Subject: Ready-to-fly racing quadcopter, 1,500 a year

Hello,

We supply drone clubs and racing schools and want a five-inch FPV racing quadcopter to sell under our own name. We expect to take 1,500 a year. Pupils fly it by its nose camera and hit gates several times a day.

Class rules limit propellers to 127 mm across. With its propellers on and the pack off, it must stand in our carrying case, in a space 310 x 310 mm and 75 mm high. Without the pack it may weigh 390 g, and every gram less helps. It carries 280 g: a 160 g pack and, at times, a 120 g action camera on top. The pack is 72 x 35 x 32 mm, 14.8 V, 1,300 mAh, with an XT60 plug and a 20 mm strap.

At full throttle we want 9.5 N of lift from each rotor, and 1,420 W from the pack for a few seconds. The motors must stop within a second of a lost radio link. The camera's view must set by hand anywhere from level to 45 degrees up. Our goggles receive 5.8 GHz analogue video, and our transmitters work at 2.4 GHz.

A blow of 200 N upward on one motor should not leave the frame bent. Propellers must change at the field in two minutes with one tool. Flying is in dry weather, 0 to 35 °C, over grass and dust. We have been left without spares when catalogue motors changed each season, so whatever breaks in a crash must stay available unchanged for five years.

We can pay 240 dollars ex works, without the pack. We understand that you are a general product shop, with machining, sheet metal, casting, plastics, rubber, printing, coating and electronics assembly in house or close by, and the usual stockists, but no composites.

Regards,
Purchasing

# The design

**What full throttle and a gate ask**

Four rotors at 9.5 N lift 38 N. At the brief's limits the aircraft weighs 0.39 + 0.28 = 0.67 kg, or 6.6 N, so lift is nearly six times weight. The pack's limit is 1,420 W / 14.8 V = 96 A.

I estimate that a five-inch propeller takes 0.102 N m at 26,500 rpm to lift 9.5 N. That is 283 W a rotor and 1,130 W for four, which leaves 290 W for losses. The frame has two cases: 9.5 N at each arm's end throughout a flight, and 200 N at one of them in a crash.

**How far apart the rotors stand**

The propellers measure 124 mm over the tips. The case would allow motors 186 mm apart, but the free arm would then grow from 71 to about 94 mm and keep only (71/94)³ = 43% of its stiffness. I set the motors 154 mm apart, 218 mm on the diagonal. Neighbouring discs pass 30 mm apart. Going closer is barely possible, because the front tips already pass the cage's nose by only about 3 mm.

**One plate for four arms**

Bolted arms could be replaced singly. They need a second plate to clamp them, though, and 2 mm of aluminium over the 47 x 73 mm body adds 19 g before any screws. I make body and arms one piece, and accept that a bent arm costs the whole plate.

Solid carbon laminate would save about 25 g at similar stiffness. We can't cut it, and buying it in works against the price. Aluminium 7075-T6 comes from stock and goes on our router.

- **Thickness:** a 14 mm arm of 3 mm plate yields at 503 MPa x 21 mm³ / 71 mm = 149 N, which is too little. At 4 mm it bears 264 N.
- **Pockets:** six pockets from below, 3 mm deep, take off about 17 g. Those in the arms widen outward as the bending moment falls. The weakest section, 54 mm out, still bears 503 x 27.6 / 55 = 252 N.

Moulded TPU bumpers cover the arm ends. The two outer motor screws of each pass through steel bushes, so they seat on metal and only nip the soft sole.

**A cage round the camera, the pack below**

The top has to stay free for an action camera, so the pack hangs under the plate. Its strap runs through two 21 mm slots. A die-cut rubber pad, 35 mm wide under the strap, stops the pack from rolling. The aircraft therefore lands on its pack. A hard blow there can set the cells alight, so a tough tray must shield the pack's underside and ends and come off with it. Drop tests must set its wall.

Four posts would carry a lid but give the camera no pivot. Two milled 7075 side frames, 28.5 mm apart, do both jobs. Their 4.5 mm rims take screws in their edges, and their 2 mm webs hold the camera on two M2 screws. Spring washers keep the friction that holds the angle. Lugs on the moulded ABS case run in arc slots, which end the travel at 0 and 45 degrees. A 1.5 mm aluminium plate closes the roof. On the bare plate nothing would fix the action camera, so a 10 mm hook-and-loop strap runs through two slots near the nose. I estimate that its closure bears 30 N over a 40 mm lap. Its two legs then hold 60 N upward, about 50 times the camera's 1.2 N. Forward, only friction holds it. When no action camera flies, the strap must be drawn out: some 170 mm of it would hang loose, about 20 mm from the front propellers.

**A motor we can keep making**

Catalogue motors would save work, but they fail the call for five years of spares. I draw our own direct-drive outrunner and buy its bearings, magnets, wire and clips.

- **Torque:** wound for 2,400 rpm a volt, it gives 0.004 N m an ampere. At 28 A, less 1.2 A at no load, that is 0.107 N m against the 0.102 needed. At 18 A, for a minute, it gives 0.067.
- **Stator:** seventeen laminations a motor make 102,000 a year, which pays for a progressive die. The thinnest sheet in stock is 0.35 mm. Eddy loss grows with thickness squared, so 0.2 mm sheet would run cooler, but it is a special purchase.
- **Metal parts:** base and bell top are turned from 7075 and finished on the mill. The flux ring is turned from mild steel tube. The shaft is 420 stainless steel.
- **Running true:** the air gap is 0.25 mm, so the bell top's spigot and shaft seat are turned in one chucking.
- **Lift path:** lift pulls the shaft's clip and shim against the lower bearing, which bears on a shoulder in the base. The shaft slides in both bearings, so the bell comes off once the clip is out.

**Propellers and their nuts**

Diagonal rotors turn alike, so there are two propeller moulds, each for 3,000 pieces a year in polycarbonate. I estimate that a blade pulls 300 N at full speed; on 19 mm² of root that is 16 MPa. Our press fills no edge thinner than 0.9 mm, which costs some efficiency. Clockwise shafts have left-hand threads, so drag tightens every nut.

**Power, signals and aerials**

A four-in-one speed controller and a flight controller stand on a 30.5 mm square. Both frame plates conduct, so spacers and screws are nylon. The cage's open sides let air over the boards. Three leads run along each arm in a braided sleeve. The camera's lead has a loop for the tilt. No two sockets on a board are alike, so no lead fits the wrong one.

The video transmitter hangs under the roof in two ties. Its antenna has three copper lobes in a moulded ABS housing and stands behind the cage. A printed PA12 tail mount steadies the antenna's stem, holds down the battery leads and points the receiver's aerial aft, below the propellers. Printing spares a mould with slides.

**Building and mending it**

The battery pad, bumpers and motors go on the plate first, then sleeves, tail mount and boards. The camera is screwed between the side frames, and this cage drops over the boards and is held by four screws from below. The roof follows with the transmitter and the strap on it. The video lead lies folded, so the roof lifts 50 mm with it plugged in. The antenna is fitted after the roof and has to come off before it. Propellers go on last, each under one 8 mm nut.

**Against the brief**

- **Propeller, 127 mm:** met, 124 mm.
- **Case, 310 x 310 x 75 mm:** met, 278 x 278 mm over the turning tips and about 61 mm to the antenna's top.
- **Mass, 390 g:** to be weighed. I estimate about 350 g with the aluminium plates, which is over my own budget of 315 g but within the limit. The tray and the stronger plate still come on top.
- **Payload, 280 g:** to be tested. Lift is ample, 38 N against 6.2 N of weight, but nothing shows yet that strap and pad keep the pack in place in a crash. By my estimate the roof strap bears 50 times the action camera's weight upward, but forward only friction holds it, so both have to be tested in gate hits. Whichever slips needs a stop ahead of it.
- **Pack, plug and strap:** fit met, with 21 mm slots for the 20 mm strap, 35.5 mm between them for the 35 mm pack, and an XT60 plug. A safe landing on the pack is missed: the tray's shape and wall have to be worked out.
- **Lift of 9.5 N and 1,420 W:** to be tested. The torque margin is only 5%, and the speed controller's temperature at 96 A is unknown.
- **Stop on a lost link:** the flight controller shuts off all four bridges. The time is to be tested. There is no fuse or switch.
- **View, 0 to 45 degrees:** met by the stops. Whether friction holds in a crash is to be tested. With the camera level, the lens stands 6 mm ahead of the frames.
- **Video and radio bands:** met by the bought units. But a 2.4 GHz receiver only answers transmitters of its own protocol, so the buyer must name theirs before we order it. Antenna tuning and range are to be tested.
- **200 N on a motor:** missed as drawn by my estimate, and to be tested. The arm alone bears 252 N, but I expect the plate to yield locally round the rear foot screws before that. It needs more metal there; how much has to be worked out for 200 N.
- **Propeller change:** one spanner; the time is to be tested.
- **Dry weather, 0 to 35 °C, grass and dust:** to be tested. The bearings are shielded, but the boards are open and need a protective lacquer, which isn't specified yet.
- **Spares for five years:** met for the frame, motors and propellers, which we make to our own drawings. The boards' chips, the camera, the transmitter and the receiver are bought and may change. Of these we buy five years' spares with the first batch, at a cost still to be found.
- **240 dollars:** not costed. Parts, labour and each aircraft's share of the tooling have to be added up before release. Stocked aluminium and lamination sheet, one plate for all arms and a printed tail mount serve it.

**A pack that lands first, a plate that can bend**

The tray and the stronger plate aren't in the model that follows yet. Both hold up its release. My estimate leaves 40 g for them together under the mass limit, which weighing the first aircraft must confirm. The spares' number and cost must be settled before the first sale.

design.py (build123d, millimetres) builds the pieces and their assembly, and ends with product, the parts list, where each made piece names the folder of its shop programs. Its other words: bodies: what moves as one, the first standing still; joins: how the copies of a body hold; joints: a tree, each at 0 in the pose drawn; stops: copies that meet at the end of a range; cables: drawn only; order: each copy with the way it comes from, and how far; show: about six seconds of the product at work; yearly: how many are made in a year; spec: the ratings, loads, sizes and flows of such a product; drives: what moves each axis; tools: tool points with their payload; balances: it walks, flies, swims or balances. Part 1 of 2:

FILE: design.py
"""Five-inch FPV racing quadcopter. The nose points to -y, +x is the aircraft's left."""
import math
from functools import cache
from itertools import accumulate

from build123d import *


DIAGONAL = 218
ARM_R = DIAGONAL / 2
ARM_W = 14
PLATE_T, PLATE_EDGE = 4, 0.3
BUMPER_FLOOR = 3.5  # the sole stands over 1 mm proud of the screw heads
DECK = BUMPER_FLOOR + PLATE_T  # top of the bottom plate
BODY_HALF_W = 23.5
BODY_NOSE = [(8, -40, 15), (18, -36.5, 10)]  # x, y, corner radius
BODY_TAIL = 33
TONGUE_W, TONGUE_Y, TONGUE_R = 24, 45, 4  # under the tail mount
ROOT_R = 9
PAD = [(-15, ARM_W / 2, 12), (-5, 12.3, 6), (6.6, 12.3, 1.5), (12.2, 6.2, 1.5)]  # along the arm from the motor, across, corner radius
MOTOR_HOLES = (16, 19)  # M3 cross of 22 mm motors
M3_CLEAR = 3.2
CLIP_HOLE = 7.5
STRAP_SLOT, STRAP_X = (2.5, 21), 19
VENT, VENT_R = (14, 18), 3  # under the stack
POCKET_FLOOR = 1
ARM_POCKET = [(52, 2.1, 2.2), (82, 5, 10), (96, 5, 2.5)]  # from the centre, across, corner radius; it widens as the bending moment falls
BODY_POCKET, BODY_POCKET_R, BODY_POCKET_Y = (20, 17), 2.5, 20.5  # ahead of the vent and behind it, shut by the battery pad
STACK_PITCH = 30.5  # standard stack of 36 mm boards
BATTERY_PAD, BATTERY_PAD_T, BATTERY_PAD_R = (24, 62), 3, 2.5  # between the screw heads and nearly twice as high
BATTERY_PAD_WINGS = (35, 23)  # under the strap it is as wide as the pack, which so can't roll

# ---- Bumper
BUMPER = [(-7, 13.3), (-3.5, 14.3), (7.5, 14.3), (14, 7)]
BUMPER_DRAFT, BUMPER_EDGE, BUMPER_SOLE_EDGE, BUMPER_R = 5, 0.6, 2.3, 2.5
BUMPER_SOLE = 0.72  # share of the outline that is flat underneath
BUMPER_WEB = 0.8  # under the two outer motor screws
BUMPER_BUSH = (3.2, 5.5, 0.7)  # the screw seats on it and squeezes the web by an eighth; 85 MPa on the plate at 0.8 N m
SCREW_FLANGE = (6.9, 0.6)  # of the motor screws, ISO 7380-2
MOTOR_WASHER = (3.2, 7, 0.5)  # ISO 7089; it keeps the tips of the inner screws off the coils
BUMPER_RECESS, BUMPER_HOLE = 7.3, 6  # round the screw heads, under the shaft
BUMPER_MOUTH = (-1.8, 10.6)  # the floor stops short of the inner screws

# ---- Side frames: y, height over the deck, corner radius
CAGE_GAP = 28.5
FRAME_T, WEB_T, FRAME_EDGE = 4.5, 2, 0.4
FRAME_X = (CAGE_GAP + FRAME_T) / 2
ROOF_H, ROOF_SLOPE = 28.5, 9  # the top edge's height at y = 0 and its fall toward the tail


def roof(y, below=0):
    return ROOF_H - y * math.tan(math.radians(ROOF_SLOPE)) - below


FRAME = [(-36, 0, 0), (-27, 0, 0), (-24.5, 13, 20), (-20.5, roof(-20.5, 6), 2.5), (20.5, roof(20.5, 5), 2.2), (22, 0, 0), (28.5, 0, 0),
         (28.5, 5, 10), (26.5, 21.5, 2), (25, roof(25), 1), (-46.5, roof(-46.5), 1), (-48.5, 33, 1), (-48.5, 26, 2), (-36, 4, 2.2)]
FRAME_POCKET = [(-46, roof(-46, 3), 2), (-46, 26.5, 3), (-33.5, 4.5, 2), (-28.5, 4.5, 2), (-26.5, 13.5, 20), (-23, roof(-23, 3), 2)]
FRAME_WINDOW = [(-44, 29.5, 1.2), (-37.5, 18.5, 1.2), (-30.5, 26.5, 1.2)]
TILT_SLOT_R, TILT_SLOT_W, TILT_SLOT_LEVEL = 4.7, 2.8, 261  # arc about the pivot; where the lug lies with the camera level
FRAME_EYE = (-29, 24)  # a second place for the camera screw
M2_CLEAR = 2.2
FOOT_Y = (-31.5, 25)
FOOT_TAP, FOOT_DRILL = 6, 7.5  # M3
ROOF_SCREWS = (-43, -21, 22.5)  # along the top edge
ROOF_TAP, ROOF_DRILL = 4.2, 5.2  # M2.5

TOP_T = 1.5
TOP = [(4.5, -33.5, 3), (12, -47.5, 1.5), (16.5, -47.5, 1.5), (19, -45, 1.5), (19, -16, 2), (17.3, -13.5, 2), (17.3, 3, 2), (19, 6.5, 2),
       (19, 24.5, 2), (11, 31, 3), (3, 31, 1), (3, 25.5, 2.5)]
TIE_SLOT, TIE_SLOT_AT = (5.5, 22.5), (10, 3.5)
NOSE_SLOT, NOSE_SLOT_AT, NOSE_SLOT_TURN = (3.5, 10.5), (8.5, -25), 7
ROOF_STRAP = (10, 1.5)  # width, thickness; it runs through the nose slots and holds an action camera
AERIAL_HOLE, AERIAL_HOLE_AT = 2.2, (6.5, 27.3)
M25_CLEAR = 2.7
SLOT_R = 0.8

# ---- Motor 2206, 12 teeth and 14 magnets; heights over the deck
BASE_FOOT_D, BASE_D, BASE_CONE_H, BASE_H = 23, 26.8, 4, 6
BASE_FLOOR, BASE_BOWL_D = 3.4, 24.4
LEG_W, LEG_R = 6, 4.5
STATOR_D, STATOR_BORE, STATOR_Z = 22, 9, 6.5
STATOR_SEAT_D, GLUE_GAP = 11, 0.04
STATOR_FLAT = 4.25  # from the axis, in the bore and on the tube: it lines up the sheets and turns the leads to the arm
LAMINATION_T, LAMINATIONS = 0.35, 17
EPOXY_T, EPOXY_D = 0.15, (11.4, 21.4)  # insulation in the slots and on both ends of the stack
STACK_H = LAMINATIONS * LAMINATION_T
TEETH, TOOTH_W, YOKE_D, TIP_D, SLOT_MOUTH, SLOT_CORNER = 12, 1.7, 12.2, 20.4, 1.4, 0.25
COIL = [(6.4, 3.2, 1.2), (9.7, 4.6, 1.8)]  # radius, width, end turn
TUBE_H, TUBE_BORE = 12.5, 5.8
BEARING_BORE, BEARING_D, BEARING_W, BEARING_RINGS = 3, 7, 3, (4.3, 4.7)  # 683ZZ
BALL_D, BALL_PLAY = 1, 0.03  # the row of balls is drawn as a bead on the outer ring, which runs in the inner race
BEARING_PLAY = 0.02  # the outer rings are bonded with retaining compound
LEAD_IN = 0.3
BELL_D, RING_Z, RING_H = 27.7, 6.4, 7.7
POLES, AIR_GAP, MAGNET_T, MAGNET_H, MAGNET_ARC = 14, 0.25, 1.6, 6, 22
RING_BORE = STATOR_D + 2 * (AIR_GAP + MAGNET_T)
SPIGOT_D = RING_BORE + 0.04  # the flux ring is pressed on it, with retaining compound
COMB_H, COMB_PLAY = 1, 0.3  # teeth on the spigot space the magnets; play in degrees
RIM_Z, RIM_T, SPIGOT_BORE = RING_Z + RING_H, 0.6, 23.4
CROWN_Z, CROWN_D, CROWN_T = 19, 21.6, 1.4
CROWN_ROOM_D, LEDGE_Z = 21.2, 15.2
HUB_D, HUB_Z, HUB_BORE, HUB_PRESS = 10, 13.7, 5.5, 0.03  # the hub reaches down between the coils, so that the bell runs true
STRUTS, STRUT_W, STRUT_R, WINDOW_D = 9, 1.6, 1.1, 20.4
CROWN_SLOTS, CROWN_SLOT_R, CROWN_SLOT_W, CROWN_SLOT_ARC = 6, 7.6, 2.6, 26
STUD_D, STUD_PITCH, STUD_TOP, THREAD_L = 5, 0.8, 33.6, 9.5  # M5 propeller shaft, through the nut's nylon ring
COLLAR_D, COLLAR_T, SHOULDER_D = 7, 0.8, 4.2
JOURNAL_PLAY, SHAFT_END = 0.01, -2.2  # ground to slide in both bearings (bore 2.992 to 3.000): without its clip the bell lifts off
WASHER_D, WASHER_T = 4.4, 0.4
CLIP_GROOVE, CLIP_D, CLIP_T, GROOVE_W = 2.3, 6, 0.6, 0.65  # DIN 6799
END_PLAY = 0.05  # of the rotor, between shim and clip
NUT_FLANGE, NUT_AF, NUT_HEX_H, NUT_H = 11.5, 8, 5.4, 7.6
NUT_MOUTH = (6.2, 0.5)  # the nylon ring lies so far down inside the rolled rim

# ---- Five-inch propeller, 124 mm over the tips: radius, leading edge (y, z), trailing edge (y, z), thickness
PROP_HUB_D, PROP_HUB_H, PROP_BORE, BLADES = 14, 7, 5.2, 3
BLADE = [(4, 3.1, 3.3, -3.4, 1.3, 3.1), (9, 4.4, 4, -5, 1.3, 2.8), (14, 5.9, 5, -6.7, 1.1, 2.3), (22, 7.1, 5.9, -8.5, 0.9, 1.8), (32, 7.3, 6.1, -9.3, 1.2, 1.5),
         (42, 6.6, 6.1, -9.1, 2, 1.3), (52, 5.3, 6, -7.8, 3, 1.2), (57.5, 4, 5.8, -6.6, 3.5, 1.2), (60.3, 2.7, 5.5, -5.7, 3.8, 1.2), (61.8, 0.5, 5, -4.8, 3.9, 1.2)]
# Share of the chord, of the edge's thickness, of the back's rise
AEROFOIL = [(0.025, 0.7, 0.2), (0.12, 1, 0.65), (0.35, 1, 1), (0.7, 1, 0.72), (0.88, 1, 0.32), (0.975, 0.7, 0.05)]
BLADE_EDGE = 0.9
ROOT_FILLET, ROOT_EDGE = 1, 0.4  # radius; share of the thickness that the edges have toward the hub; at full speed a blade pulls 300 N on a root of 19 mm2
HUB_POCKET_R, HUB_POCKET_W, HUB_POCKET_ARC, HUB_POCKET_H = 4.7, 1.6, 55, 5  # between the blades, which pull on solid spokes
# Arm direction, sense of rotation from above, direction of one blade
ROTORS = {"front left": (-45, -1, 106), "rear left": (45, 1, 14), "rear right": (135, -1, 42), "front right": (-135, 1, 85)}

# ---- Lead sleeves; distances from the centre along the arm
SLEEVE, SLEEVE_WALL, SLEEVE_SPAN, STRANDS = (9.4, 5), 0.4, (44, 84), 7
SHRINK_WALL, SHRINK_LAP, SHRINK_END = 0.3, 2.5, 94
FRONT_SHRINK, REAR_SHRINK = (31, 3.5), (35, 2.5)  # where the tube ends at the cage, and how far it has risen there

# ---- Camera; z is the optical axis, measured from the pivot
PIVOT_Y, PIVOT_H, TILT, TILT_RANGE = -33, 16.5, 25, (0, 45)
CASE, CASE_R, CASE_WALL, CASE_BACK, CASE_WAIST, CASE_DRAFT = (27, 26), 3, 1.3, -5.5, 0.7, 1.5
NOSE_W, NOSE_R, NOSE_Z = 16.8, 7.8, 12
PIVOT_PAD, PIVOT_BOSS, INSERT_D, INSERT_L = (-6.5, 3, 3), (3.4, 5.4), 3, 3  # pad: bottom, top, front; M2 inserts
LUG_W, LUG_ARC, LUG_L = 2.4, 16, 1.2  # the stop of the tilt
SPRING_WASHER = (2.2, 5, 0.5)  # DIN 137, keeps the tilt set
SENSOR_BOARD, SENSOR_Z, SENSOR_T, HOLDER_D = (23.4, 22.6), -2.7, 1, 14
CASE_NOTCH, NOTCH_DRAFT = (7.8, 4.5), 3.5  # in the top wall: width, front end; the mould shuts along its sides
CASE_SCREWS, CASE_BOSS, CASE_PILOT, CASE_PILOT_Z, BACK_HOLE = [(9.6, 9.1), (-9.6, -9.1)], 4.6, 1.75, 3.3, 2.3
BACK_T, BACK_LIP, BACK_Z = 1.3, 1, CASE_BACK - 0.2  # the back stands off the rim, so that its posts clamp the board
CAMERA_PLUG_AT = (-4, 8)
LENS_THREAD, LENS_D, LENS_SPAN, LENS_GLASS = 12, 17, (4, 14, 21.5), 11  # M12 x 0.5
LOCK_RING_D = 15.5

# ---- Board stack
BOARD, BOARD_T = 36, 1.6
LOWER_SPACER, UPPER_SPACER, SPACER_AF = 6, 5, 5.5
STACK_NUT_H = 3.3  # self-locking, since the grommet gives it no preload
STACK_SCREW_L = 24  # through the plate, both spacers, both boards and the nut
GROMMET_HOLE, GROMMET_D, GROMMET_LIP = 4, 5.5, 1  # the lips as the nut squeezes them, from 1.2
ESC_Z = DECK + LOWER_SPACER
FC_Z = ESC_Z + BOARD_T + UPPER_SPACER + GROMMET_LIP
ESC_TAB, ESC_TAB_R = (-13, 12.5, 30), 1.5  # from x, to x, to y
PHASE_X, PHASE_Y = (2.1, 6.1, 10.1), 16.2  # motor pads
BATTERY_PADS, BATTERY_PAD_Y = (0.6, 8.6), 25.5  # minus, plus
CAPACITOR, CAPACITOR_AT, CAPACITOR_PITCH = (8, 12), (-9.6, 27), 3.5
PLUG_PITCH, PLUG_DEPTH, PLUG_H, PLUG_PROUD = 1, 4.3, 2.9, 2  # JST SH
HARNESS_AT, CAMERA_SOCKET_AT, VIDEO_SOCKET_AT, RADIO_SOCKET_AT = (-18.4, 0), (8.5, -12), (7.5, 18.5), (-7, -12)  # backs of the plugs; all face outward
HARNESS_WAYS, CAMERA_WAYS, VIDEO_WAYS, RADIO_WAYS = 8, 5, 4, 3  # no two sockets of a board are alike; the camera's lead takes the middle three ways
USB, USB_Y = (7.5, 5.3, 2.6), -6  # micro-B
RECEIVER, RECEIVER_AT = (12, 18, 3), (-4, 6)
TAPE, TAPE_T, TAPE_R = (10, 16), 1, 1
VTX, VTX_Y, VTX_CAN = (21, 30, 1), 8, 2.8  # so far aft that the antenna's nut turns in the top plate's notch and stands out behind it
TIE_Y, TIE_W, TIE_T, TIE_ARCH = (-0.5, 8.5), 2.5, 1, 1
TIE_HEAD = (3.4, 4.5, 4.5)  # the ratchet

# ---- Antenna
SMA_THREAD, SMA_AF, SMA_JACK_L, SMA_NUT = 6.35, 8, 8, (3.5, 11.5)  # SMA 1/4-36
SMA_COLLAR, SMA_PLAY = (5.4, 1.5), 0.1  # the nut turns on the stem and draws its collar against the jack, with 0.45 N m
SMA_DROP = TAPE_T + VTX_CAN + VTX[2] / 2
COAX_D, SHIELD_D, STEM_D = 3, 2.2, 5.2
DOME_LEAN, DOME_D, DOME_WALL, BAND_H = 11, 34, 1.2, 2.4
STEM_LEAD = 0.5  # straight out of the nut
STEM_BENDS = [(5, 45, 2.2), (5, 0, 1.8), (6.5, 90 - DOME_LEAN, 1.6)]  # radius, climb after the bend, straight after it
DOME_CURVE = [(16.9, 3.2, 2), (16, 4.9, 52), (13.9, 6.7, 45), (9.5, 11, 52), (0, 14, 90)]  # rounded brim, hollow, crown: radius, z, slope of the normal
CUP_SKIRT, CUP_FLOOR, NECK_D, NECK_Z = -2.4, -6, 7.5, -10
SPIGOT_H, SPIGOT_T, MOULDED_PLAY = 1, 1, 0.12
LOBE_WIRE, LOBE_R, LOBE_ARC, LOBE_CORNER, LOBE_TILT, LOBE_Z, FEED_R = 0.8, 13.7, 105, 1.5, 45, -1.5, 2  # 5.8 GHz cloverleaf

# ---- Battery plug, XT60
XT60, XT60_PITCH, XT60_CAP = (16, 8.2, 15.5), 7.2, 7
XT60_AT, XT60_DROOP = (2.4, 49.6, DECK + 4.4), 22
BATTERY_WIRE, PHASE_WIRE, SIGNAL_WIRE = 4.3, 1.6, 0.8
LOOP_Y, LOOP_Z = -20.3, DECK + 11  # of the camera's lead
LEAD_BEND = 3  # radius of the loops in the receiver's and the transmitter's lead

# ---- Tail mount: it holds the battery lead, the antenna's stem and the receiver's aerial; heights over the deck
MOUNT_X, MOUNT_Y = (-12, -5.5), (31, 42)  # its foot
MOUNT_SCREW_Y, MOUNT_HOLE, MOUNT_PILOT, MOUNT_PILOT_H = (33.5, 39.5), 2.4, 1.8, 7
SADDLE_W, SADDLE_H, SADDLE_END = XT60_PITCH + BATTERY_WIRE, 7.2, 37.5  # under the two battery leads
LEAD_TIE_Y, TIE_ROOM = 34.5, 0.4
POST_Y, POST_KNEE = 39, 12.5  # its front at the top, where the antenna's nut backs off its thread; where it leans over the plug
FINGER, FINGER_END = [(-7, 17.6, 0.8), (-3.4, 17.6, 0.8), (-1, 20.5, 0.5), (-1, 21.6, 0), (-4.2, 21.6, 0.8)], 46  # x, z, radius; the stem is tied into its hollow
STEM_TIE_Y = 44.4  # 6 mm off the plug's axis, so that the antenna can't swivel into a propeller
AERIAL_AT, AERIAL_SWING, AERIAL_DIP = (-7.5, 38.5, 11), 28, 16  # aft, away from frame and power leads and under the propellers
AERIAL_TUBE, AERIAL_BOSS, AERIAL_BORE = (3, 40), (6, 8), 1.4  # across, long

UP = (Align.CENTER, Align.CENTER, Align.MIN)
DOWN = (Align.CENTER, Align.CENTER, Align.MAX)


def polar(r, degrees):
    return Vector(r, 0).rotate(Axis.Z, degrees)


def rounded(corners):
    """A face from corners (x, y, radius)."""
    points, runs = [Vector(x, y) for x, y, _ in corners], []
    for k, (p, (_, _, r)) in enumerate(zip(points, corners)):
        a, b = (points[k - 1] - p).normalized(), (points[(k + 1) % len(points)] - p).normalized()
        half = math.radians(a.get_angle(b)) / 2
        runs.append((p + a * (r / math.tan(half)), p + (a + b).normalized() * (r / math.sin(half) - r), p + b * (r / math.tan(half))) if r else (p,))
    edges = [Edge.make_three_point_arc(*run) for run in runs if len(run) > 1]
    edges += [Edge.make_line(runs[k - 1][-1], run[0]) for k, run in enumerate(runs)]
    face = Face(Wire(edges))
    return face if face.normal_at().Z > 0 else -face


def both_sides(half):
    """Corners of the +x side, followed by their mirror image."""
    return half + [(-x, *rest) for x, *rest in reversed(half)]


def turned(profile):
    """The solid of a profile (radius, z) about the z axis."""
    return Solid.revolve(Face(Wire.make_polygon([(r, 0, z) for r, z in profile])), 360, Axis.Z)


def drilled(d, depth, core):
    """A tapped blind hole from z = 0 down: thread, core hole and the drill's point."""
    return turned([(0, 0), (d / 2, 0), (d / 2, -depth[0]), (core / 2, -depth[0]), (core / 2, -depth[1]), (0, -depth[1] - 0.3 * core)])


def kidney(radius, width, arc):
    with BuildSketch() as slot:
        with BuildLine(mode=Mode.PRIVATE):
            path = CenterArc((0, 0), radius, -arc / 2, arc)
        SlotArc(path, width)
    return slot.sketch


STACK_HOLES = [(x * STACK_PITCH / 2, y * STACK_PITCH / 2) for x in (1, -1) for y in (1, -1)]
FOOT_HOLES = [(x * FRAME_X, y) for x in (1, -1) for y in FOOT_Y]
ROOF_HOLES = [(x * FRAME_X, y) for x in (1, -1) for y in ROOF_SCREWS]
MOTOR_SCREWS = [polar(MOTOR_HOLES[k % 2] / 2, 45 + 90 * k) for k in range(4)]
OUTER_SCREWS, INNER_SCREWS = MOTOR_SCREWS[::3], MOTOR_SCREWS[1:3]
MOUNT_HOLES = [(sum(MOUNT_X) / 2, y) for y in MOUNT_SCREW_Y]
ARMS = [Rot(0, 0, arm) for arm, _, _ in ROTORS.values()]
PAD_CORNERS = [(u, -v, r) for u, v, r in PAD] + PAD[::-1]


# ---------------------------------------------------------------- frame
def arm_pocket():
    """In the underside of an arm that lies along x."""
    return rounded([(u, -v, r) for u, v, r in ARM_POCKET] + ARM_POCKET[::-1])


def make_bottom_plate():
    def arm(angle):
        return [(*tuple(Vector(ARM_R + u, v).rotate(Axis.Z, angle))[:2], r) for u, v, r in PAD_CORNERS]

    edge = ARM_W / math.sqrt(2)  # an arm's edge lies this far off the diagonal, along x or y
    nose_y = BODY_NOSE[-1][1]
    half = [*BODY_NOSE, (-nose_y - edge, nose_y, ROOT_R), *arm(-45), (BODY_HALF_W, edge - BODY_HALF_W, ROOT_R),
            (BODY_HALF_W, BODY_HALF_W - edge, ROOT_R), *arm(45), (BODY_TAIL - edge, BODY_TAIL, ROOT_R),
            (TONGUE_W / 2, BODY_TAIL, TONGUE_R), (TONGUE_W / 2, TONGUE_Y, TONGUE_R)]
    with BuildPart() as plate:
        with BuildSketch():
            add(rounded(both_sides(half)))
            with PolarLocations(ARM_R, 4, 45):
                Circle(CLIP_HOLE / 2, mode=Mode.SUBTRACT)
                with Locations(*MOTOR_SCREWS):
                    Circle(M3_CLEAR / 2, mode=Mode.SUBTRACT)
            with Locations(*STACK_HOLES, *FOOT_HOLES):
                Circle(M3_CLEAR / 2, mode=Mode.SUBTRACT)
            with Locations(*MOUNT_HOLES):
                Circle(MOUNT_HOLE / 2, mode=Mode.SUBTRACT)
            with GridLocations(2 * STRAP_X, 0, 2, 1):
                SlotOverall(STRAP_SLOT[1], STRAP_SLOT[0], rotation=90, mode=Mode.SUBTRACT)
            RectangleRounded(*VENT, VENT_R, mode=Mode.SUBTRACT)
        extrude(amount=PLATE_T)
        chamfer(plate.faces().sort_by(Axis.Z)[-1].outer_wire().edges(), PLATE_EDGE)
        with BuildSketch():
            with PolarLocations(0, 4, 45):
                add(arm_pocket())
            with GridLocations(0, 2 * BODY_POCKET_Y, 1, 2):
                RectangleRounded(*BODY_POCKET, BODY_POCKET_R)
        extrude(amount=PLATE_T - POCKET_FLOOR, mode=Mode.SUBTRACT)
    return plate.part


def battery_pad_corners():
    (x, y), (wing_x, wing_y) = ([side / 2 for side in size] for size in (BATTERY_PAD, BATTERY_PAD_WINGS))
    return both_sides([(*corner, BATTERY_PAD_R) for corner in ((x, -y), (x, -wing_y), (wing_x, -wing_y), (wing_x, wing_y), (x, wing_y), (x, y))])


def make_battery_pad():
    with BuildPart() as pad:
        with BuildSketch():
            add(rounded(battery_pad_corners()))
            RectangleRounded(*VENT, VENT_R, mode=Mode.SUBTRACT)
        extrude(amount=BATTERY_PAD_T)
    return pad.part


def bumper_seat():
    return rounded([(u, v, r if u > PAD[0][0] else 0) for u, v, r in PAD_CORNERS])


def bumper_body():
    corners = [(u, -v) for u, v in BUMPER] + BUMPER[::-1]
    shoulder = DECK - BUMPER_EDGE
    with BuildPart() as body:
        with BuildSketch(Plane.XY.offset(shoulder)):
            add(rounded([(u, v, BUMPER_R) for u, v in corners]))
        extrude(amount=BUMPER_SOLE_EDGE - shoulder, taper=BUMPER_DRAFT)
        loft([body.faces().sort_by(Axis.Z)[0], rounded([(BUMPER_SOLE * u, BUMPER_SOLE * v, BUMPER_R) for u, v in corners])], ruled=True)
        extrude(body.faces().sort_by(Axis.Z)[-1], amount=BUMPER_EDGE, taper=40)
    return body.part


def make_bumper():
    with BuildPart() as bumper:
        add(bumper_body())
        with BuildSketch(Plane.XY.offset(BUMPER_FLOOR)):
            add(bumper_seat())
        extrude(amount=PLATE_T, mode=Mode.SUBTRACT)
        with BuildSketch():
            with Locations((BUMPER_MOUTH[0], 0)):
                RectangleRounded(10, 2 * BUMPER_MOUTH[1], 2, align=(Align.MAX, Align.CENTER))
            Circle(BUMPER_HOLE / 2)
            with Locations(*OUTER_SCREWS):
                Circle(BUMPER_BUSH[1] / 2)
        extrude(amount=BUMPER_FLOOR, mode=Mode.SUBTRACT)
        with BuildSketch():
            with Locations(*OUTER_SCREWS):
                Circle(BUMPER_RECESS / 2)
        extrude(amount=BUMPER_FLOOR - BUMPER_WEB, mode=Mode.SUBTRACT)
    return bumper.part


# A side frame lies flat: x toward the tail, y up, z outward from its inner face.
FRAME_FEET = [Plane((y, 0, FRAME_T / 2), z_dir=(0, -1, 0)) for y in FOOT_Y]
FRAME_TOPS = [Plane(Vector(0, ROOF_H, FRAME_T / 2) + polar(u, -ROOF_SLOPE), z_dir=polar(1, 90 - ROOF_SLOPE)) for u in ROOF_SCREWS]


def tilt_slot():
    """Its two ends stop the camera's lug."""
    play = math.degrees((TILT_SLOT_W - LUG_W) / TILT_SLOT_R)
    return Location((PIVOT_Y, PIVOT_H), TILT_SLOT_LEVEL - sum(TILT_RANGE) / 2) * kidney(TILT_SLOT_R, TILT_SLOT_W, TILT_RANGE[1] - TILT_RANGE[0] + LUG_ARC - play)


@cache
def make_side_frame_left():
    with BuildPart() as frame:
        with BuildSketch():
            add(rounded(FRAME))
        extrude(amount=FRAME_T)
        with BuildSketch(Plane.XY.offset(WEB_T)):
            add(rounded(FRAME_POCKET))
        extrude(amount=FRAME_T, mode=Mode.SUBTRACT)
        chamfer(frame.faces().sort_by(Axis.Z)[-1].edges(), FRAME_EDGE)
        with BuildSketch():
            add(rounded(FRAME_WINDOW))
            add(tilt_slot())
            with Locations((PIVOT_Y, PIVOT_H), FRAME_EYE):
                Circle(M2_CLEAR / 2)
        extrude(amount=WEB_T, mode=Mode.SUBTRACT)
        with Locations(*FRAME_FEET):
            add(drilled(3, (FOOT_TAP, FOOT_DRILL), 2.5), mode=Mode.SUBTRACT)
        with Locations(*FRAME_TOPS):
            add(drilled(2.5, (ROOF_TAP, ROOF_DRILL), 2.05), mode=Mode.SUBTRACT)
    return frame.part


def make_side_frame_right():
    with BuildPart() as frame:
        add(make_side_frame_left())
        mirror(about=Plane.XY, mode=Mode.REPLACE)
    return frame.part


def make_top_plate():
    with BuildPart() as plate:
        with BuildSketch():
            add(rounded(both_sides(TOP)))
            with Locations(*ROOF_HOLES):
                Circle(M25_CLEAR / 2, mode=Mode.SUBTRACT)
            for side in (1, -1):
                with Locations((side * TIE_SLOT_AT[0], TIE_SLOT_AT[1])):
                    RectangleRounded(*TIE_SLOT, SLOT_R, mode=Mode.SUBTRACT)
                with Locations((side * NOSE_SLOT_AT[0], NOSE_SLOT_AT[1])):
                    RectangleRounded(*NOSE_SLOT, SLOT_R, rotation=side * NOSE_SLOT_TURN, mode=Mode.SUBTRACT)
                with Locations((side * AERIAL_HOLE_AT[0], AERIAL_HOLE_AT[1])):
                    Circle(AERIAL_HOLE / 2, mode=Mode.SUBTRACT)
        extrude(amount=TOP_T)
    return plate.part


def make_roof_strap():
    """Drawn closed on the bare top plate, without its free length."""
    width, thick = ROOF_STRAP
    half = NOSE_SLOT_AT[0] - thick / 2
    with BuildPart() as strap:
        with BuildSketch(Plane.XZ):
            bundle = add(rounded(both_sides([(half, 0, 0), (half, TOP_T, 0)])))
            offset(amount=thick)
            add(bundle, mode=Mode.SUBTRACT)
        extrude(amount=width / 2, both=True)
    return strap.part


AERIAL = Location(AERIAL_AT, (0, 0, AERIAL_SWING)) * Rot(-90 - AERIAL_DIP, 0, 0)  # z runs along the tube


def make_tail_mount():
    (left, right), (front, back), top = MOUNT_X, MOUNT_Y, FINGER[-1][1]
    side = XT60_AT[0] + SADDLE_W / 2
    with BuildPart() as mount:
        with BuildSketch(Plane.XZ.offset(-back)):  # post
            add(rounded([(left, 0, 0), (right, 0, 0), (right, POST_KNEE, 3), (*FINGER[1][:2], 0), *FINGER[2:], (left, POST_KNEE + 4, 5)]))
        extrude(amount=back - front)
        with BuildSketch(Plane.YZ):  # its front is square to the plug's axis
            Polygon((POST_Y - top * math.tan(math.radians(ROOF_SLOPE)), 0), (back, 0), (back, top), (POST_Y, top), align=None)
        extrude(amount=TONGUE_W, both=True, mode=Mode.INTERSECT)
        with BuildSketch(Plane.XZ.offset(-FINGER_END)):
            add(rounded(FINGER))
        extrude(amount=FINGER_END - back)
        with Locations(TAIL.inverse() * ROOF):
            add(stem_body(STEM_D), mode=Mode.SUBTRACT)
        with BuildSketch(Plane.YZ.offset(left)):  # foot and saddle
            add(rounded([(front, 0, 0), (SADDLE_END, 0, 0), (SADDLE_END, SADDLE_H, 1.5), (front, SADDLE_H, 0.5)]))
        extrude(amount=side - left)
        with Locations((right, LEAD_TIE_Y, 0)):  # the tie goes down beside the saddle and through under it
            for width, height in ((side - SADDLE_W - right, SADDLE_H), (side - right, TIE_T + TIE_ROOM)):
                Box(width, TIE_W + TIE_ROOM, height, align=(Align.MIN, Align.CENTER, Align.MIN), mode=Mode.SUBTRACT)
        with Locations(AERIAL * Pos(0, 0, -1)):
            Cylinder(AERIAL_BOSS[0] / 2, AERIAL_BOSS[1] + 1, align=UP)
            Cylinder(AERIAL_BORE / 2, AERIAL_BOSS[1], mode=Mode.SUBTRACT)
        with Locations(AERIAL):
            Cylinder(AERIAL_TUBE[0] / 2, AERIAL_TUBE[1], align=UP, mode=Mode.SUBTRACT)
        with Locations(*MOUNT_HOLES):
            Cylinder(MOUNT_PILOT / 2, MOUNT_PILOT_H, align=UP, mode=Mode.SUBTRACT)
    return mount.part


def make_aerial_tube():
    across, length = AERIAL_TUBE
    with BuildPart() as tube:
        Cylinder(across / 2, length, align=UP)
        fillet(tube.edges().filter_by(GeomType.CIRCLE).sort_by(Axis.Z)[-1], across / 3)
        Cylinder(AERIAL_BORE / 2, length - 1, align=UP, mode=Mode.SUBTRACT)
    return tube.part


def make_lead_tie():
    """Round the saddle and the two battery leads."""
    under, over = TIE_T + TIE_ROOM, SADDLE_H + BATTERY_WIRE
    with BuildPart() as tie:
        with BuildSketch(Plane.XZ):
            bundle = add(rounded(both_sides([(SADDLE_W / 2, under, 0), (SADDLE_W / 2, over, BATTERY_WIRE / 2)])))
            offset(amount=TIE_T)
            add(bundle, mode=Mode.SUBTRACT)
        extrude(amount=TIE_W / 2, both=True)
        with Locations((SADDLE_W / 2, 0, under + TIE_T)):
            Box(*TIE_HEAD, align=(Align.MIN, Align.CENTER, Align.MIN))
    return tie.part


def make_stem_tie():
    """Round the stem and the finger of the tail mount."""
    with BuildPart() as tie:
        with BuildSketch(Plane.XZ):
            with Locations((0, (ROOF * STEM[3]).center().Z - DECK)):
                Circle(STEM_D / 2)
            add(rounded(FINGER))
            bundle = make_hull()
            offset(amount=TIE_T)
            add(bundle, mode=Mode.SUBTRACT)
        extrude(amount=TIE_W / 2, both=True)
        with Locations((FINGER[1][0], 0, FINGER[1][1] - TIE_T / 2)):
            Box(*TIE_HEAD[::-1], align=DOWN)
    return tie.part


# ---------------------------------------------------------------- motor
def base_window():
    near, far = LEG_W / 2, BASE_D
    return rounded([(near, near, LEG_R), (far, near, 0), (far, far, 0), (near, far, 0)])


def make_motor_base():
    tube, seat, bore, c = (STATOR_BORE - GLUE_GAP) / 2, (BEARING_D + BEARING_PLAY) / 2, TUBE_BORE / 2, LEAD_IN
    with BuildPart() as base:
        add(turned([(seat + c, 0), (BASE_FOOT_D / 2, 0), (BASE_D / 2, BASE_CONE_H), (BASE_D / 2, BASE_H), (BASE_BOWL_D / 2, BASE_H),
                    (BASE_BOWL_D / 2, BASE_FLOOR), (STATOR_SEAT_D / 2, BASE_FLOOR), (STATOR_SEAT_D / 2, STATOR_Z), (tube, STATOR_Z),
                    (tube, TUBE_H - c), (tube - c, TUBE_H), (seat + c, TUBE_H), (seat, TUBE_H - c), (seat, TUBE_H - BEARING_W),
                    (bore, TUBE_H - BEARING_W), (bore, BEARING_W), (seat, BEARING_W), (seat, c)]))
        with Locations((GLUE_GAP / 2 - STATOR_FLAT, 0, STATOR_Z)):
            Box(STATOR_BORE, STATOR_BORE, TUBE_H, align=(Align.MAX, Align.CENTER, Align.MIN), mode=Mode.SUBTRACT)
        with BuildSketch():  # four windows leave four legs; the leads pass through one
            with PolarLocations(0, 4, 45):
                add(base_window())
        extrude(amount=BASE_CONE_H, mode=Mode.SUBTRACT)
        with BuildSketch():
            with Locations(*MOTOR_SCREWS):
                Circle(3 / 2)
        extrude(amount=BASE_FLOOR, mode=Mode.SUBTRACT)
    return base.part


def stator_slot(coat=0):
    """The gap between two teeth, about the x axis, less a coat."""
    with BuildSketch() as slot:
        Circle(TIP_D / 2 - coat)
        Circle(YOKE_D / 2 + coat, mode=Mode.SUBTRACT)
        apex = Vector((TOOTH_W / 2 + coat) / math.sin(math.pi / TEETH), 0)
        Polygon(apex, apex + polar(STATOR_D, -180 / TEETH), apex + polar(STATOR_D, 180 / TEETH), align=None, mode=Mode.INTERSECT)
        fillet(slot.vertices().filter_by(lambda v: abs(v.Y) > 0.1), SLOT_CORNER - coat)
        with Locations((TIP_D / 2, 0)):
            RectangleRounded(2 * (STATOR_D - TIP_D), SLOT_MOUTH - 2 * coat, SLOT_CORNER)
    return slot.sketch


def stator_bore():
    with BuildSketch() as bore:
        Circle(STATOR_BORE / 2)
        with Locations((-STATOR_FLAT, 0)):
            Rectangle(STATOR_BORE, STATOR_BORE, align=(Align.MAX, Align.CENTER), mode=Mode.SUBTRACT)
    return bore.sketch


def make_lamination():
    with BuildPart() as sheet:
        with BuildSketch():
            Circle(STATOR_D / 2)
            add(stator_bore(), mode=Mode.SUBTRACT)
            with PolarLocations(0, TEETH, 180 / TEETH):
                add(stator_slot(), mode=Mode.SUBTRACT)
        extrude(amount=LAMINATION_T)
    return sheet.part


def make_stator_insulation():
    """The epoxy that is fused onto the bonded stack before it is wound; bore and pole faces are masked."""
    with BuildPart() as coat:
        with BuildSketch(Plane.XY.offset(-EPOXY_T)):
            Circle(EPOXY_D[1] / 2)
            Circle(EPOXY_D[0] / 2, mode=Mode.SUBTRACT)
            with PolarLocations(0, TEETH, 180 / TEETH):
                add(stator_slot(EPOXY_T), mode=Mode.SUBTRACT)
        extrude(amount=STACK_H + 2 * EPOXY_T)
        with BuildSketch():
            Circle(STATOR_D / 2)
            with PolarLocations(0, TEETH, 180 / TEETH):
                add(stator_slot(), mode=Mode.SUBTRACT)
        extrude(amount=STACK_H, mode=Mode.SUBTRACT)
    return coat.part


def make_winding():
    with BuildPart() as coil:
        for radius, width, end_turn in COIL:
            with BuildSketch(Plane.YZ.offset(radius)):
                RectangleRounded(width, STACK_H + 2 * end_turn, 0.4 * width)
        loft(ruled=True)
        Box(STATOR_D, TOOTH_W + 2 * EPOXY_T, STACK_H + 2 * EPOXY_T, mode=Mode.SUBTRACT)
    with BuildPart() as winding:
        with Locations((0, 0, STACK_H / 2)):
            with PolarLocations(0, TEETH):
                add(coil.part)
        add(turned([(5.7, -0.3), (7, -0.3), (7, -1.5), (5.7, -1.5)]))  # the wires that link the coils of each phase
    return winding.part


def make_ring(bore, outside, height):
    with BuildPart() as ring:
        with BuildSketch():
            Circle(outside / 2)
            Circle(bore / 2, mode=Mode.SUBTRACT)
        extrude(amount=height)
    return ring.part


def make_bearing_ring(inner):
    with BuildPart() as ring:
        add(make_ring(BEARING_BORE, BEARING_RINGS[0], BEARING_W) if inner else make_ring(BEARING_RINGS[1], BEARING_D, BEARING_W))
        with Locations((0, 0, BEARING_W / 2)):
            Torus((BEARING_BORE + BEARING_D) / 4, BALL_D / 2 + (BALL_PLAY if inner else 0), mode=Mode.SUBTRACT if inner else Mode.ADD)
    return ring.part


def make_flux_ring():
    inner, outer, c = RING_BORE / 2, BELL_D / 2, LEAD_IN
    with BuildPart() as ring:
        add(turned([(inner, 0), (outer - c, 0), (outer, c), (outer, RING_H), (inner + c, RING_H), (inner, RING_H - c)]))
    return ring.part


def make_magnet():
    with BuildPart() as magnet:
        with BuildSketch(Plane.XZ):
            with Locations((STATOR_D / 2 + AIR_GAP, 0)):
                Rectangle(MAGNET_T - GLUE_GAP / 2, MAGNET_H, align=Align.MIN)
        revolve(axis=Axis.Z, revolution_arc=MAGNET_ARC)
    return magnet.part


def bell_window():
    """The opening between two struts of the bell's cone, about the x axis."""
    with BuildSketch() as window:
        apex = Vector(STRUT_W / 2 / math.sin(math.pi / STRUTS), 0)
        Polygon(apex, apex + polar(BELL_D, -180 / STRUTS), apex + polar(BELL_D, 180 / STRUTS), align=None)
        Circle(WINDOW_D / 2, mode=Mode.SUBTRACT)
        fillet(window.vertices().filter_by(lambda v: v.X < BELL_D / 2 and abs(v.Y) > 0.1), STRUT_R)
    return window.sketch


def magnet_pocket():
    """The gap between two teeth of the comb, for the magnet that starts at the x axis."""
    return rounded([(0, 0, 0), *((*tuple(polar(BELL_D, angle))[:2], 0) for angle in (-COMB_PLAY / 2, MAGNET_ARC + COMB_PLAY / 2))])


SPIGOT_Z = STATOR_Z + MAGNET_H  # the magnets stop against this face
COMB_Z = SPIGOT_Z - COMB_H
CONE_Z, ROOM_Z = RIM_Z + RIM_T, CROWN_Z - CROWN_T


def make_bell_top():
    spigot, bore, c = SPIGOT_D / 2, HUB_BORE / 2, LEAD_IN
    with BuildPart() as bell:
        add(turned([(bore + c, HUB_Z), (HUB_D / 2, HUB_Z), (HUB_D / 2, ROOM_Z), (CROWN_ROOM_D / 2, ROOM_Z), (CROWN_ROOM_D / 2, LEDGE_Z), (SPIGOT_BORE / 2, LEDGE_Z),
                    (SPIGOT_BORE / 2, COMB_Z), (spigot - c, COMB_Z), (spigot, COMB_Z + c), (spigot, RIM_Z), (BELL_D / 2, RIM_Z), (BELL_D / 2, CONE_Z),
                    (CROWN_D / 2, CROWN_Z), (bore, CROWN_Z), (bore, HUB_Z + c)]))
        with BuildSketch(Plane.XY.offset(COMB_Z)):
            with PolarLocations(0, POLES):
                add(magnet_pocket())
            Circle(HUB_D / 2, mode=Mode.SUBTRACT)
        extrude(amount=COMB_H, mode=Mode.SUBTRACT)
        with BuildSketch(Plane.XY.offset(CONE_Z)):
            with PolarLocations(0, STRUTS):
                add(bell_window())
            with PolarLocations(0, CROWN_SLOTS):
                add(kidney(CROWN_SLOT_R, CROWN_SLOT_W, CROWN_SLOT_ARC))
        extrude(amount=CROWN_Z, mode=Mode.SUBTRACT)
    return bell.part


GROOVE_Z = -WASHER_T - CLIP_T - END_PLAY
SEAT_TOP = CROWN_Z - 0.2


def make_shaft():
    journal, seat, stud, c = (BEARING_BORE - JOURNAL_PLAY) / 2, (HUB_BORE + HUB_PRESS) / 2, STUD_D / 2, LEAD_IN
    with BuildPart() as shaft:
        add(turned([(0, SHAFT_END), (journal - c, SHAFT_END), (journal, SHAFT_END + c), (journal, GROOVE_Z), (CLIP_GROOVE / 2, GROOVE_Z),
                    (CLIP_GROOVE / 2, GROOVE_Z + GROOVE_W), (journal, GROOVE_Z + GROOVE_W), (journal, TUBE_H), (SHOULDER_D / 2, TUBE_H), (SHOULDER_D / 2, HUB_Z - COLLAR_T),
                    (COLLAR_D / 2, HUB_Z - COLLAR_T), (COLLAR_D / 2, HUB_Z), (seat, HUB_Z), (seat, SEAT_TOP - 2 * c), (stud, SEAT_TOP),
                    (stud, STUD_TOP - 2 * c), (stud - 2 * c, STUD_TOP), (0, STUD_TOP)]))
    return shaft.part


def make_clip():
    with BuildPart() as clip:
        with BuildSketch():
            Circle(CLIP_D / 2)
            Circle(CLIP_GROOVE / 2, mode=Mode.SUBTRACT)
            Polygon((0, -0.85), (CLIP_D, -1.9), (CLIP_D, 1.9), (0, 0.85), align=None, mode=Mode.SUBTRACT)
        extrude(amount=CLIP_T)
    return clip.part


def make_propeller_nut():
    with BuildPart() as nut:
        with BuildSketch():
            RegularPolygon(NUT_AF / 2, 6, major_radius=False)
        extrude(amount=NUT_HEX_H)
        add(turned([(0, 0), (4.7, 0), (4.7, NUT_HEX_H - 0.5), (3.9, NUT_HEX_H), (0, NUT_HEX_H)]), mode=Mode.INTERSECT)
        add(turned([(0, 0), (NUT_FLANGE / 2, 0), (NUT_FLANGE / 2, 0.8), (3.8, 1.6), (3.8, NUT_H - 0.4), (3.4, NUT_H), (0, NUT_H)]))
        with Locations((0, 0, NUT_H)):
            Cylinder(NUT_MOUTH[0] / 2, NUT_MOUTH[1], align=DOWN, mode=Mode.SUBTRACT)
        Cylinder(STUD_D / 2, NUT_H, align=UP, mode=Mode.SUBTRACT)
    return nut.part


def blade_edge(thick):
    return max(BLADE_EDGE, ROOT_EDGE * thick)


def blade_section(r, y_lead, z_lead, y_trail, z_trail, thick):
    """A flat-bottomed aerofoil, thickest at a third of its chord: one curve from the middle of its underside, round nose, back and tail."""
    lead, chord, edge = Vector(r, y_lead, z_lead), Vector(0, y_trail - y_lead, z_trail - z_lead), blade_edge(thick)
    under = [(along, edge * (1 - full) / 2) for along, full, _ in reversed(AEROFOIL)]
    back = [(along, edge * (1 + full) / 2 + (thick - edge) * rise) for along, full, rise in AEROFOIL]
    outline = [*under[2:], (0, edge / 2), *back, (1, edge / 2), *under[:2]]
    steps = [abs(a[0] - b[0]) ** 0.5 for a, b in zip(outline, outline[1:] + outline[:1])]
    return Wire([Edge.make_spline([lead + chord * along + Vector(0, 0, z) for along, z in outline], periodic=True, parameters=[0, *accumulate(steps)])])


@cache
def make_propeller_ccw():
    with BuildPart() as propeller:
        with BuildSketch(Plane.XY.rotated((0, 0, 180 / BLADES))):
            Circle(PROP_HUB_D / 2)
        extrude(amount=PROP_HUB_H, taper=1.5)
        with PolarLocations(0, BLADES):
            add(Solid.make_loft([blade_section(*row) for row in BLADE]))
        roots = propeller.edges().filter_by(GeomType.BSPLINE).filter_by(lambda edge: max(math.hypot(*tuple(edge @ t)[:2]) for t in (0, 0.5)) < PROP_HUB_D / 2)
        fillet(roots, ROOT_FILLET)
        fillet(propeller.edges().filter_by(GeomType.CIRCLE).sort_by(Axis.Z)[-1], 0.4)
        with BuildSketch():
            Circle(PROP_BORE / 2)
        extrude(amount=PROP_HUB_H, taper=0.6, mode=Mode.SUBTRACT)
        with BuildSketch():
            with PolarLocations(0, BLADES, 180 / BLADES):
                add(kidney(HUB_POCKET_R, HUB_POCKET_W, HUB_POCKET_ARC))
        extrude(amount=HUB_POCKET_H, taper=1, mode=Mode.SUBTRACT)
        fillet(propeller.edges(Select.LAST).group_by(Axis.Z)[-1], 0.5)
    return propeller.part


def make_propeller_cw():
    with BuildPart() as propeller:
        add(make_propeller_ccw())
        mirror(about=Plane.XZ, mode=Mode.REPLACE)
    return propeller.part


# ---------------------------------------------------------------- lead sleeves, along x
SLEEVE_Z = SLEEVE[1] / 2 + SHRINK_WALL


def make_sleeve():
    with BuildPart() as sleeve:
        with BuildSketch(Plane.YZ):
            skin = SlotOverall(*SLEEVE)
            with Locations(*[skin.wire() @ (k / STRANDS / 3) for k in range(3 * STRANDS)]):
                Circle(SLEEVE_WALL / 2, mode=Mode.SUBTRACT)  # furrows between the strands of the braid
            SlotOverall(SLEEVE[0] - 2 * SLEEVE_WALL, SLEEVE[1] - 2 * SLEEVE_WALL, mode=Mode.SUBTRACT)
        extrude(amount=SLEEVE_SPAN[1] - SLEEVE_SPAN[0])
    return sleeve.part


def make_shrink(length, rise):
    """Heat-shrink tube: it laps the braid from x = 0 and runs on over the leads."""
    stations = [(0, 0, 0), (SHRINK_LAP + 0.5, 0, 0), (length, rise, 1)]
    with BuildPart() as shrink:
        for wall, mode in ((SHRINK_WALL, Mode.ADD), (0, Mode.SUBTRACT)):
            for x, z, less in stations:
                with BuildSketch(Plane.YZ.offset(x)):
                    with Locations((0, z)):
                        SlotOverall(SLEEVE[0] + 2 * wall - less, SLEEVE[1] + 2 * wall)
            loft(ruled=True, mode=mode)
    return shrink.part


# ---------------------------------------------------------------- camera
CASE_TAPER = 2 * (CASE_WAIST - CASE_BACK) * math.tan(math.radians(CASE_DRAFT))


def case_body(wall):
    """The case's skirt and pyramid, less a wall."""
    with BuildPart() as body:
        for z, width, height, radius in ((CASE_BACK, *CASE, CASE_R), (CASE_WAIST - wall / 4, CASE[0] - CASE_TAPER, CASE[1] - CASE_TAPER, CASE_R), (NOSE_Z - wall, NOSE_W + wall, NOSE_W + wall, NOSE_R)):
            with BuildSketch(Plane.XY.offset(z)):
                RectangleRounded(width - 2 * wall, height - 2 * wall, radius - wall)
        loft(ruled=True)
    return body.part


def case_outside():
    bottom, top, front = PIVOT_PAD
    with BuildPart() as outside:
        add(case_body(0))
        with BuildSketch(Plane.YZ):  # pads that the side frames clamp
            add(rounded([(bottom - 0.2, CASE_BACK, 0), (top + 0.2, CASE_BACK, 0), (top, front, 2.5), (bottom, front, 1.5)]))
        extrude(amount=CAGE_GAP / 2, both=True)
        with BuildSketch(Plane.YZ):
            add(kidney(TILT_SLOT_R, LUG_W, LUG_ARC), rotation=TILT_SLOT_LEVEL - 90)
        extrude(amount=CAGE_GAP / 2 + LUG_L, both=True)
    return outside.part


def corner_bosses():
    """Round each case screw and out into its corner."""
    with BuildSketch() as bosses:
        with PolarLocations(0, 2):
            with Locations(tuple(v - CASE_BOSS / 2 for v in CASE_SCREWS[0])):
                RectangleRounded(2 * CASE_BOSS, 2 * CASE_BOSS, CASE_BOSS / 2, align=Align.MIN)
    return bosses.sketch

def case_notch():
    width, front = CASE_NOTCH
    with BuildPart() as notch:
        with BuildSketch(Plane.XZ.offset(-HOLDER_D / 2 - 1)):
            add(rounded(both_sides([(width / 2 + (front - CASE_BACK) * math.tan(math.radians(NOTCH_DRAFT)), CASE_BACK, 0), (width / 2, front, 1)])))
        extrude(amount=-CASE[1] / 2)
    return notch.part


def case_room():
    with BuildPart() as room:
        add(case_body(CASE_WALL))
        Cylinder(HOLDER_D / 2 + 0.1, NOSE_Z, align=UP)
        with BuildSketch(Plane.XY.offset(SENSOR_Z)):  # bosses, on which the sensor board lies
            with GridLocations(CAGE_GAP, 0, 2, 1):
                RectangleRounded(2 * PIVOT_BOSS[0], PIVOT_BOSS[1], 1)
            add(corner_bosses())
        extrude(amount=NOSE_Z - SENSOR_Z, taper=-0.6, mode=Mode.SUBTRACT)
        with BuildSketch(Plane.XY.offset(SENSOR_Z)):
            with Locations(*CASE_SCREWS):
                Circle(CASE_PILOT / 2)
        extrude(amount=CASE_PILOT_Z - SENSOR_Z)
    return room.part


def make_camera_case():
    with BuildPart() as case:
        add(case_outside())
        add(case_room(), mode=Mode.SUBTRACT)
        add(case_notch(), mode=Mode.SUBTRACT)
        Cylinder(INSERT_D / 2, CAGE_GAP, rotation=(0, 90, 0), mode=Mode.SUBTRACT)
    return case.part


def plug_width(pins):
    return (pins + 1) * PLUG_PITCH + 1


def make_camera_back():
    lip = [side - 2 * CASE_WALL - 0.3 for side in CASE]
    with BuildPart() as back:
        with BuildSketch():
            RectangleRounded(*CASE, CASE_R)
        extrude(amount=-BACK_T, taper=3)
        with BuildSketch():
            RectangleRounded(*lip, CASE_R - CASE_WALL)
            RectangleRounded(lip[0] - 2 * BACK_LIP, lip[1] - 2 * BACK_LIP, CASE_R - CASE_WALL - BACK_LIP, mode=Mode.SUBTRACT)
        extrude(amount=BACK_LIP)
        with BuildSketch():  # posts that press the sensor board down
            RectangleRounded(*lip, CASE_R - CASE_WALL)
            add(corner_bosses(), mode=Mode.INTERSECT)
        extrude(amount=SENSOR_Z - SENSOR_T - BACK_Z)
        with Locations(*CASE_SCREWS):
            Hole(BACK_HOLE / 2)
        with Locations(CAMERA_PLUG_AT):
            Box(plug_width(3) + 0.6, PLUG_H + 0.6, 2 * BACK_T, mode=Mode.SUBTRACT)
    return back.part


def make_camera_module():
    with BuildPart() as module:
        with BuildSketch(Plane.XY.offset(SENSOR_Z)):
            RectangleRounded(*SENSOR_BOARD, 1.5)
            with Locations(*CASE_SCREWS):
                Circle(BACK_HOLE / 2, mode=Mode.SUBTRACT)
        extrude(amount=-SENSOR_T)
        with Locations((0, 0, SENSOR_Z)):
            add(make_ring(LENS_THREAD, HOLDER_D, NOSE_Z - SENSOR_Z))  # lens holder
            Box(7, 7, 1.5, align=UP)  # image sensor
        with Locations((*CAMERA_PLUG_AT, SENSOR_Z - SENSOR_T)):
            Box(plug_width(3), PLUG_H, PLUG_DEPTH, align=DOWN)
    return module.part


def make_lens():
    tail, head, front = LENS_SPAN
    r = LENS_D / 2
    with BuildPart() as lens:
        add(turned([(0, tail), (LENS_THREAD / 2, tail), (LENS_THREAD / 2, head), (r - 0.5, head), (r, head + 0.5), (r, front - 1.5), (r - 0.8, front - 0.5),
                    (r - 2, front), (r - 2.3, front), (LENS_GLASS / 2, front - 1.3), (LENS_GLASS / 2, front - 2), (0, front - 2)]))
    return lens.part


def make_lens_glass():
    with BuildPart() as glass:
        with BuildSketch(Plane.XZ):
            with BuildLine():
                Polyline((0, 2), (0, 0), (LENS_GLASS / 2, 0), (LENS_GLASS / 2, 0.6))
                TangentArc((0, 2), (LENS_GLASS / 2, 0.6), tangent=(1, 0))
            make_face()
        revolve(axis=Axis.Z)
    return glass.part


# ---------------------------------------------------------------- electronics
def make_speed_controller():
    h, r, (left, right, tail) = BOARD / 2, (BOARD - STACK_PITCH) / 2, ESC_TAB
    with BuildPart() as board:
        with BuildSketch():
            add(rounded([(-h, -h, r), (h, -h, r), (h, h, r), (right, h, ESC_TAB_R), (right, tail, ESC_TAB_R), (left, tail, ESC_TAB_R), (left, h, ESC_TAB_R), (-h, h, r)]))
            with Locations(*STACK_HOLES):
                Circle(M3_CLEAR / 2, mode=Mode.SUBTRACT)
        extrude(amount=BOARD_T)
    return board.part


def make_flight_controller():
    with BuildPart() as board:
        with BuildSketch():
            RectangleRounded(BOARD + 1, BOARD + 1, (BOARD + 1 - STACK_PITCH) / 2)
            with Locations(*STACK_HOLES):
                Circle(GROMMET_HOLE / 2, mode=Mode.SUBTRACT)
        extrude(amount=BOARD_T)
    return board.part


def make_spacer(height):
    """A hexagon, tapped through."""
    with BuildPart() as spacer:
        with BuildSketch():
            RegularPolygon(SPACER_AF / 2, 6, major_radius=False)
            Circle(3 / 2, mode=Mode.SUBTRACT)
        extrude(amount=height)
    return spacer.part


def make_grommet():
    lip, neck = GROMMET_D / 2, GROMMET_HOLE / 2
    with BuildPart() as grommet:
        add(turned([(1.5, -GROMMET_LIP), (lip, -GROMMET_LIP), (lip, 0), (neck, 0), (neck, BOARD_T), (lip, BOARD_T), (lip, BOARD_T + GROMMET_LIP), (1.5, BOARD_T + GROMMET_LIP)]))
    return grommet.part


def make_socket(pins):
    """A side-entry socket with its keyed plug home; the wires leave toward -y."""
    with BuildPart() as socket:
        with Locations((0, PLUG_PROUD, 0)):
            Box(plug_width(pins), PLUG_DEPTH, PLUG_H, align=(Align.CENTER, Align.MIN, Align.MIN))
        with Locations((0, 0, PLUG_H / 2)):
            Box(plug_width(pins) - 1, PLUG_PROUD, PLUG_H - 1, align=(Align.CENTER, Align.MIN, Align.CENTER))
    return socket.part


def make_usb_socket():
    width, depth, height = USB
    with BuildPart() as usb:
        for wall, mode in ((0, Mode.ADD), (0.3, Mode.SUBTRACT)):
            with BuildSketch(Plane.YZ):
                add(rounded(both_sides([(width / 2 - 1 - wall / 2, wall, 0.3), (width / 2 - wall, 1 + wall / 2, 0.3), (width / 2 - wall, height - wall, 0.4)])))
            extrude(amount=4 * wall - depth, mode=mode)
        with Locations((-depth, 0, 0.6 * height)):
            Box(depth - 1, 5, 0.6, align=(Align.MIN, Align.CENTER, Align.CENTER))  # contact tongue
    return usb.part


def make_capacitor():
    with BuildPart() as capacitor:
        Cylinder(CAPACITOR[0] / 2, CAPACITOR[1], align=UP)
        fillet(capacitor.edges().filter_by(GeomType.CIRCLE), 0.5)
    return capacitor.part


def make_foam_tape():
    with BuildPart() as tape:
        with BuildSketch():
            RectangleRounded(*TAPE, TAPE_R)
        extrude(amount=TAPE_T)
    return tape.part


def make_receiver():
    with BuildPart() as receiver:
        Box(*RECEIVER, align=UP)
        fillet(receiver.edges().filter_by(Axis.Y), 0.8)  # in heat-shrink tube
    return receiver.part


# The transmitter, its ties and the antenna's plug are drawn as they hang under the top plate.
VTX_TAIL, VTX_BELLY = VTX_Y + VTX[1] / 2, -TAPE_T - VTX_CAN - VTX[2]
VTX_SOCKET_AT = (VIDEO_SOCKET_AT[0], VTX_Y - VTX[1] / 2, VTX_BELLY - PLUG_H / 2)  # its mouth faces the nose
SMA_PLANE = Plane((0, VTX_TAIL, -SMA_DROP), x_dir=(1, 0, 0), z_dir=(0, 1, 0))


def make_transmitter():
    with BuildPart() as transmitter:
        with Locations((0, VTX_Y, VTX_BELLY)):
            Box(*VTX, align=UP)
            Box(VTX[0] - 2, VTX[1] - 4, VTX[2] + VTX_CAN, align=UP)  # shield can
        with Locations(VTX_SOCKET_AT):
            Box(plug_width(4), PLUG_DEPTH, PLUG_H, align=(Align.CENTER, Align.MIN, Align.CENTER))
        with Locations(SMA_PLANE):
            Box(SMA_THREAD + 0.4, SMA_THREAD + 0.4, 1.6, align=UP)
            Cylinder(SMA_THREAD / 2, SMA_JACK_L, align=UP)
    return transmitter.part


def make_cable_tie():
    bridge, side = TIE_SLOT_AT[0] - TIE_SLOT[0] / 2, VTX[0] / 2
    with BuildPart() as tie:
        with BuildSketch(Plane.XZ):
            with BuildLine():
                Polyline((bridge, TOP_T), (side, -0.5), (side, VTX_BELLY), (-side, VTX_BELLY), (-side, -0.5), (-bridge, TOP_T))
                ThreePointArc((-bridge, TOP_T), (0, TOP_T + TIE_ARCH), (bridge, TOP_T))
            bundle = make_face()
            offset(amount=TIE_T)
            add(bundle, mode=Mode.SUBTRACT)
        extrude(amount=TIE_W / 2, both=True)
        with Locations((-side, 0, VTX_BELLY - TIE_T)):
            Box(*TIE_HEAD, align=(Align.MAX, Align.CENTER, Align.MIN))
    return tie.part


def make_battery_plug():
    width, height, length = XT60
    with BuildPart() as plug:
        with BuildSketch():
            add(rounded([(width / 2, -height / 2, 0.5), (width / 2, height / 2, 0.5), (2.5 - width / 2, height / 2, 0.5), (-width / 2, 1.5, 0.5), (-width / 2, -1.5, 0.5), (2.5 - width / 2, -height / 2, 0.5)]))
        extrude(amount=length)
        with BuildSketch(Plane.XY.offset(length)):
            add(plug.faces().sort_by(Axis.Z)[0])
            offset(amount=-0.8, kind=Kind.INTERSECTION)
            with GridLocations(XT60_PITCH, 0, 2, 1):
                Circle(1.75, mode=Mode.SUBTRACT)  # contact pins
        extrude(amount=8, dir=(0, 0, -1), mode=Mode.SUBTRACT)
    return plug.part


def make_plug_cap():
    with BuildPart() as cap:
        with BuildSketch():
            RectangleRounded(XT60[0] - 1, XT60[1] - 0.4, 3.2)
            with GridLocations(XT60_PITCH, 0, 2, 1):
                Circle(BATTERY_WIRE / 2 + 0.3, mode=Mode.SUBTRACT)
        extrude(amount=-XT60_CAP)
    return cap.part


# ---------------------------------------------------------------- antenna
def stem_path():
    """The coaxial stem from its plug, as edges: x, y, z are those of the top plate."""
    point, heading, edges, slope = SMA_PLANE.offset(SMA_NUT[1] + STEM_LEAD).origin, SMA_PLANE.z_dir, [], -ROOF_SLOPE
    for radius, climb, run in STEM_BENDS:
        angle, slope = climb - slope, climb
        end = point + heading.rotate(Axis.X, angle / 2) * (2 * radius * math.sin(math.radians(abs(angle) / 2)))
        edges.append(Edge.make_tangent_arc(point, heading, end))
        heading = heading.rotate(Axis.X, angle)
        point = end + heading * run
        edges.append(Edge.make_line(end, point))
    return edges


STEM = stem_path()
ANTENNA = Plane(STEM[-1] @ 1, x_dir=(1, 0, 0), z_dir=STEM[-1] % 1).offset(-NECK_Z)  # the middle of the joining ring


def make_antenna_nut():
    with BuildPart() as nut:
        with BuildSketch(SMA_PLANE.offset(SMA_NUT[0])):
            RegularPolygon(SMA_AF / 2, 6, major_radius=False)
            Circle(COAX_D / 2 + SMA_PLAY, mode=Mode.SUBTRACT)
        extrude(amount=SMA_NUT[1] - SMA_NUT[0])
        with Locations(SMA_PLANE):
            Cylinder(SMA_THREAD / 2, SMA_JACK_L + SMA_COLLAR[1], align=UP, mode=Mode.SUBTRACT)
    return nut.part
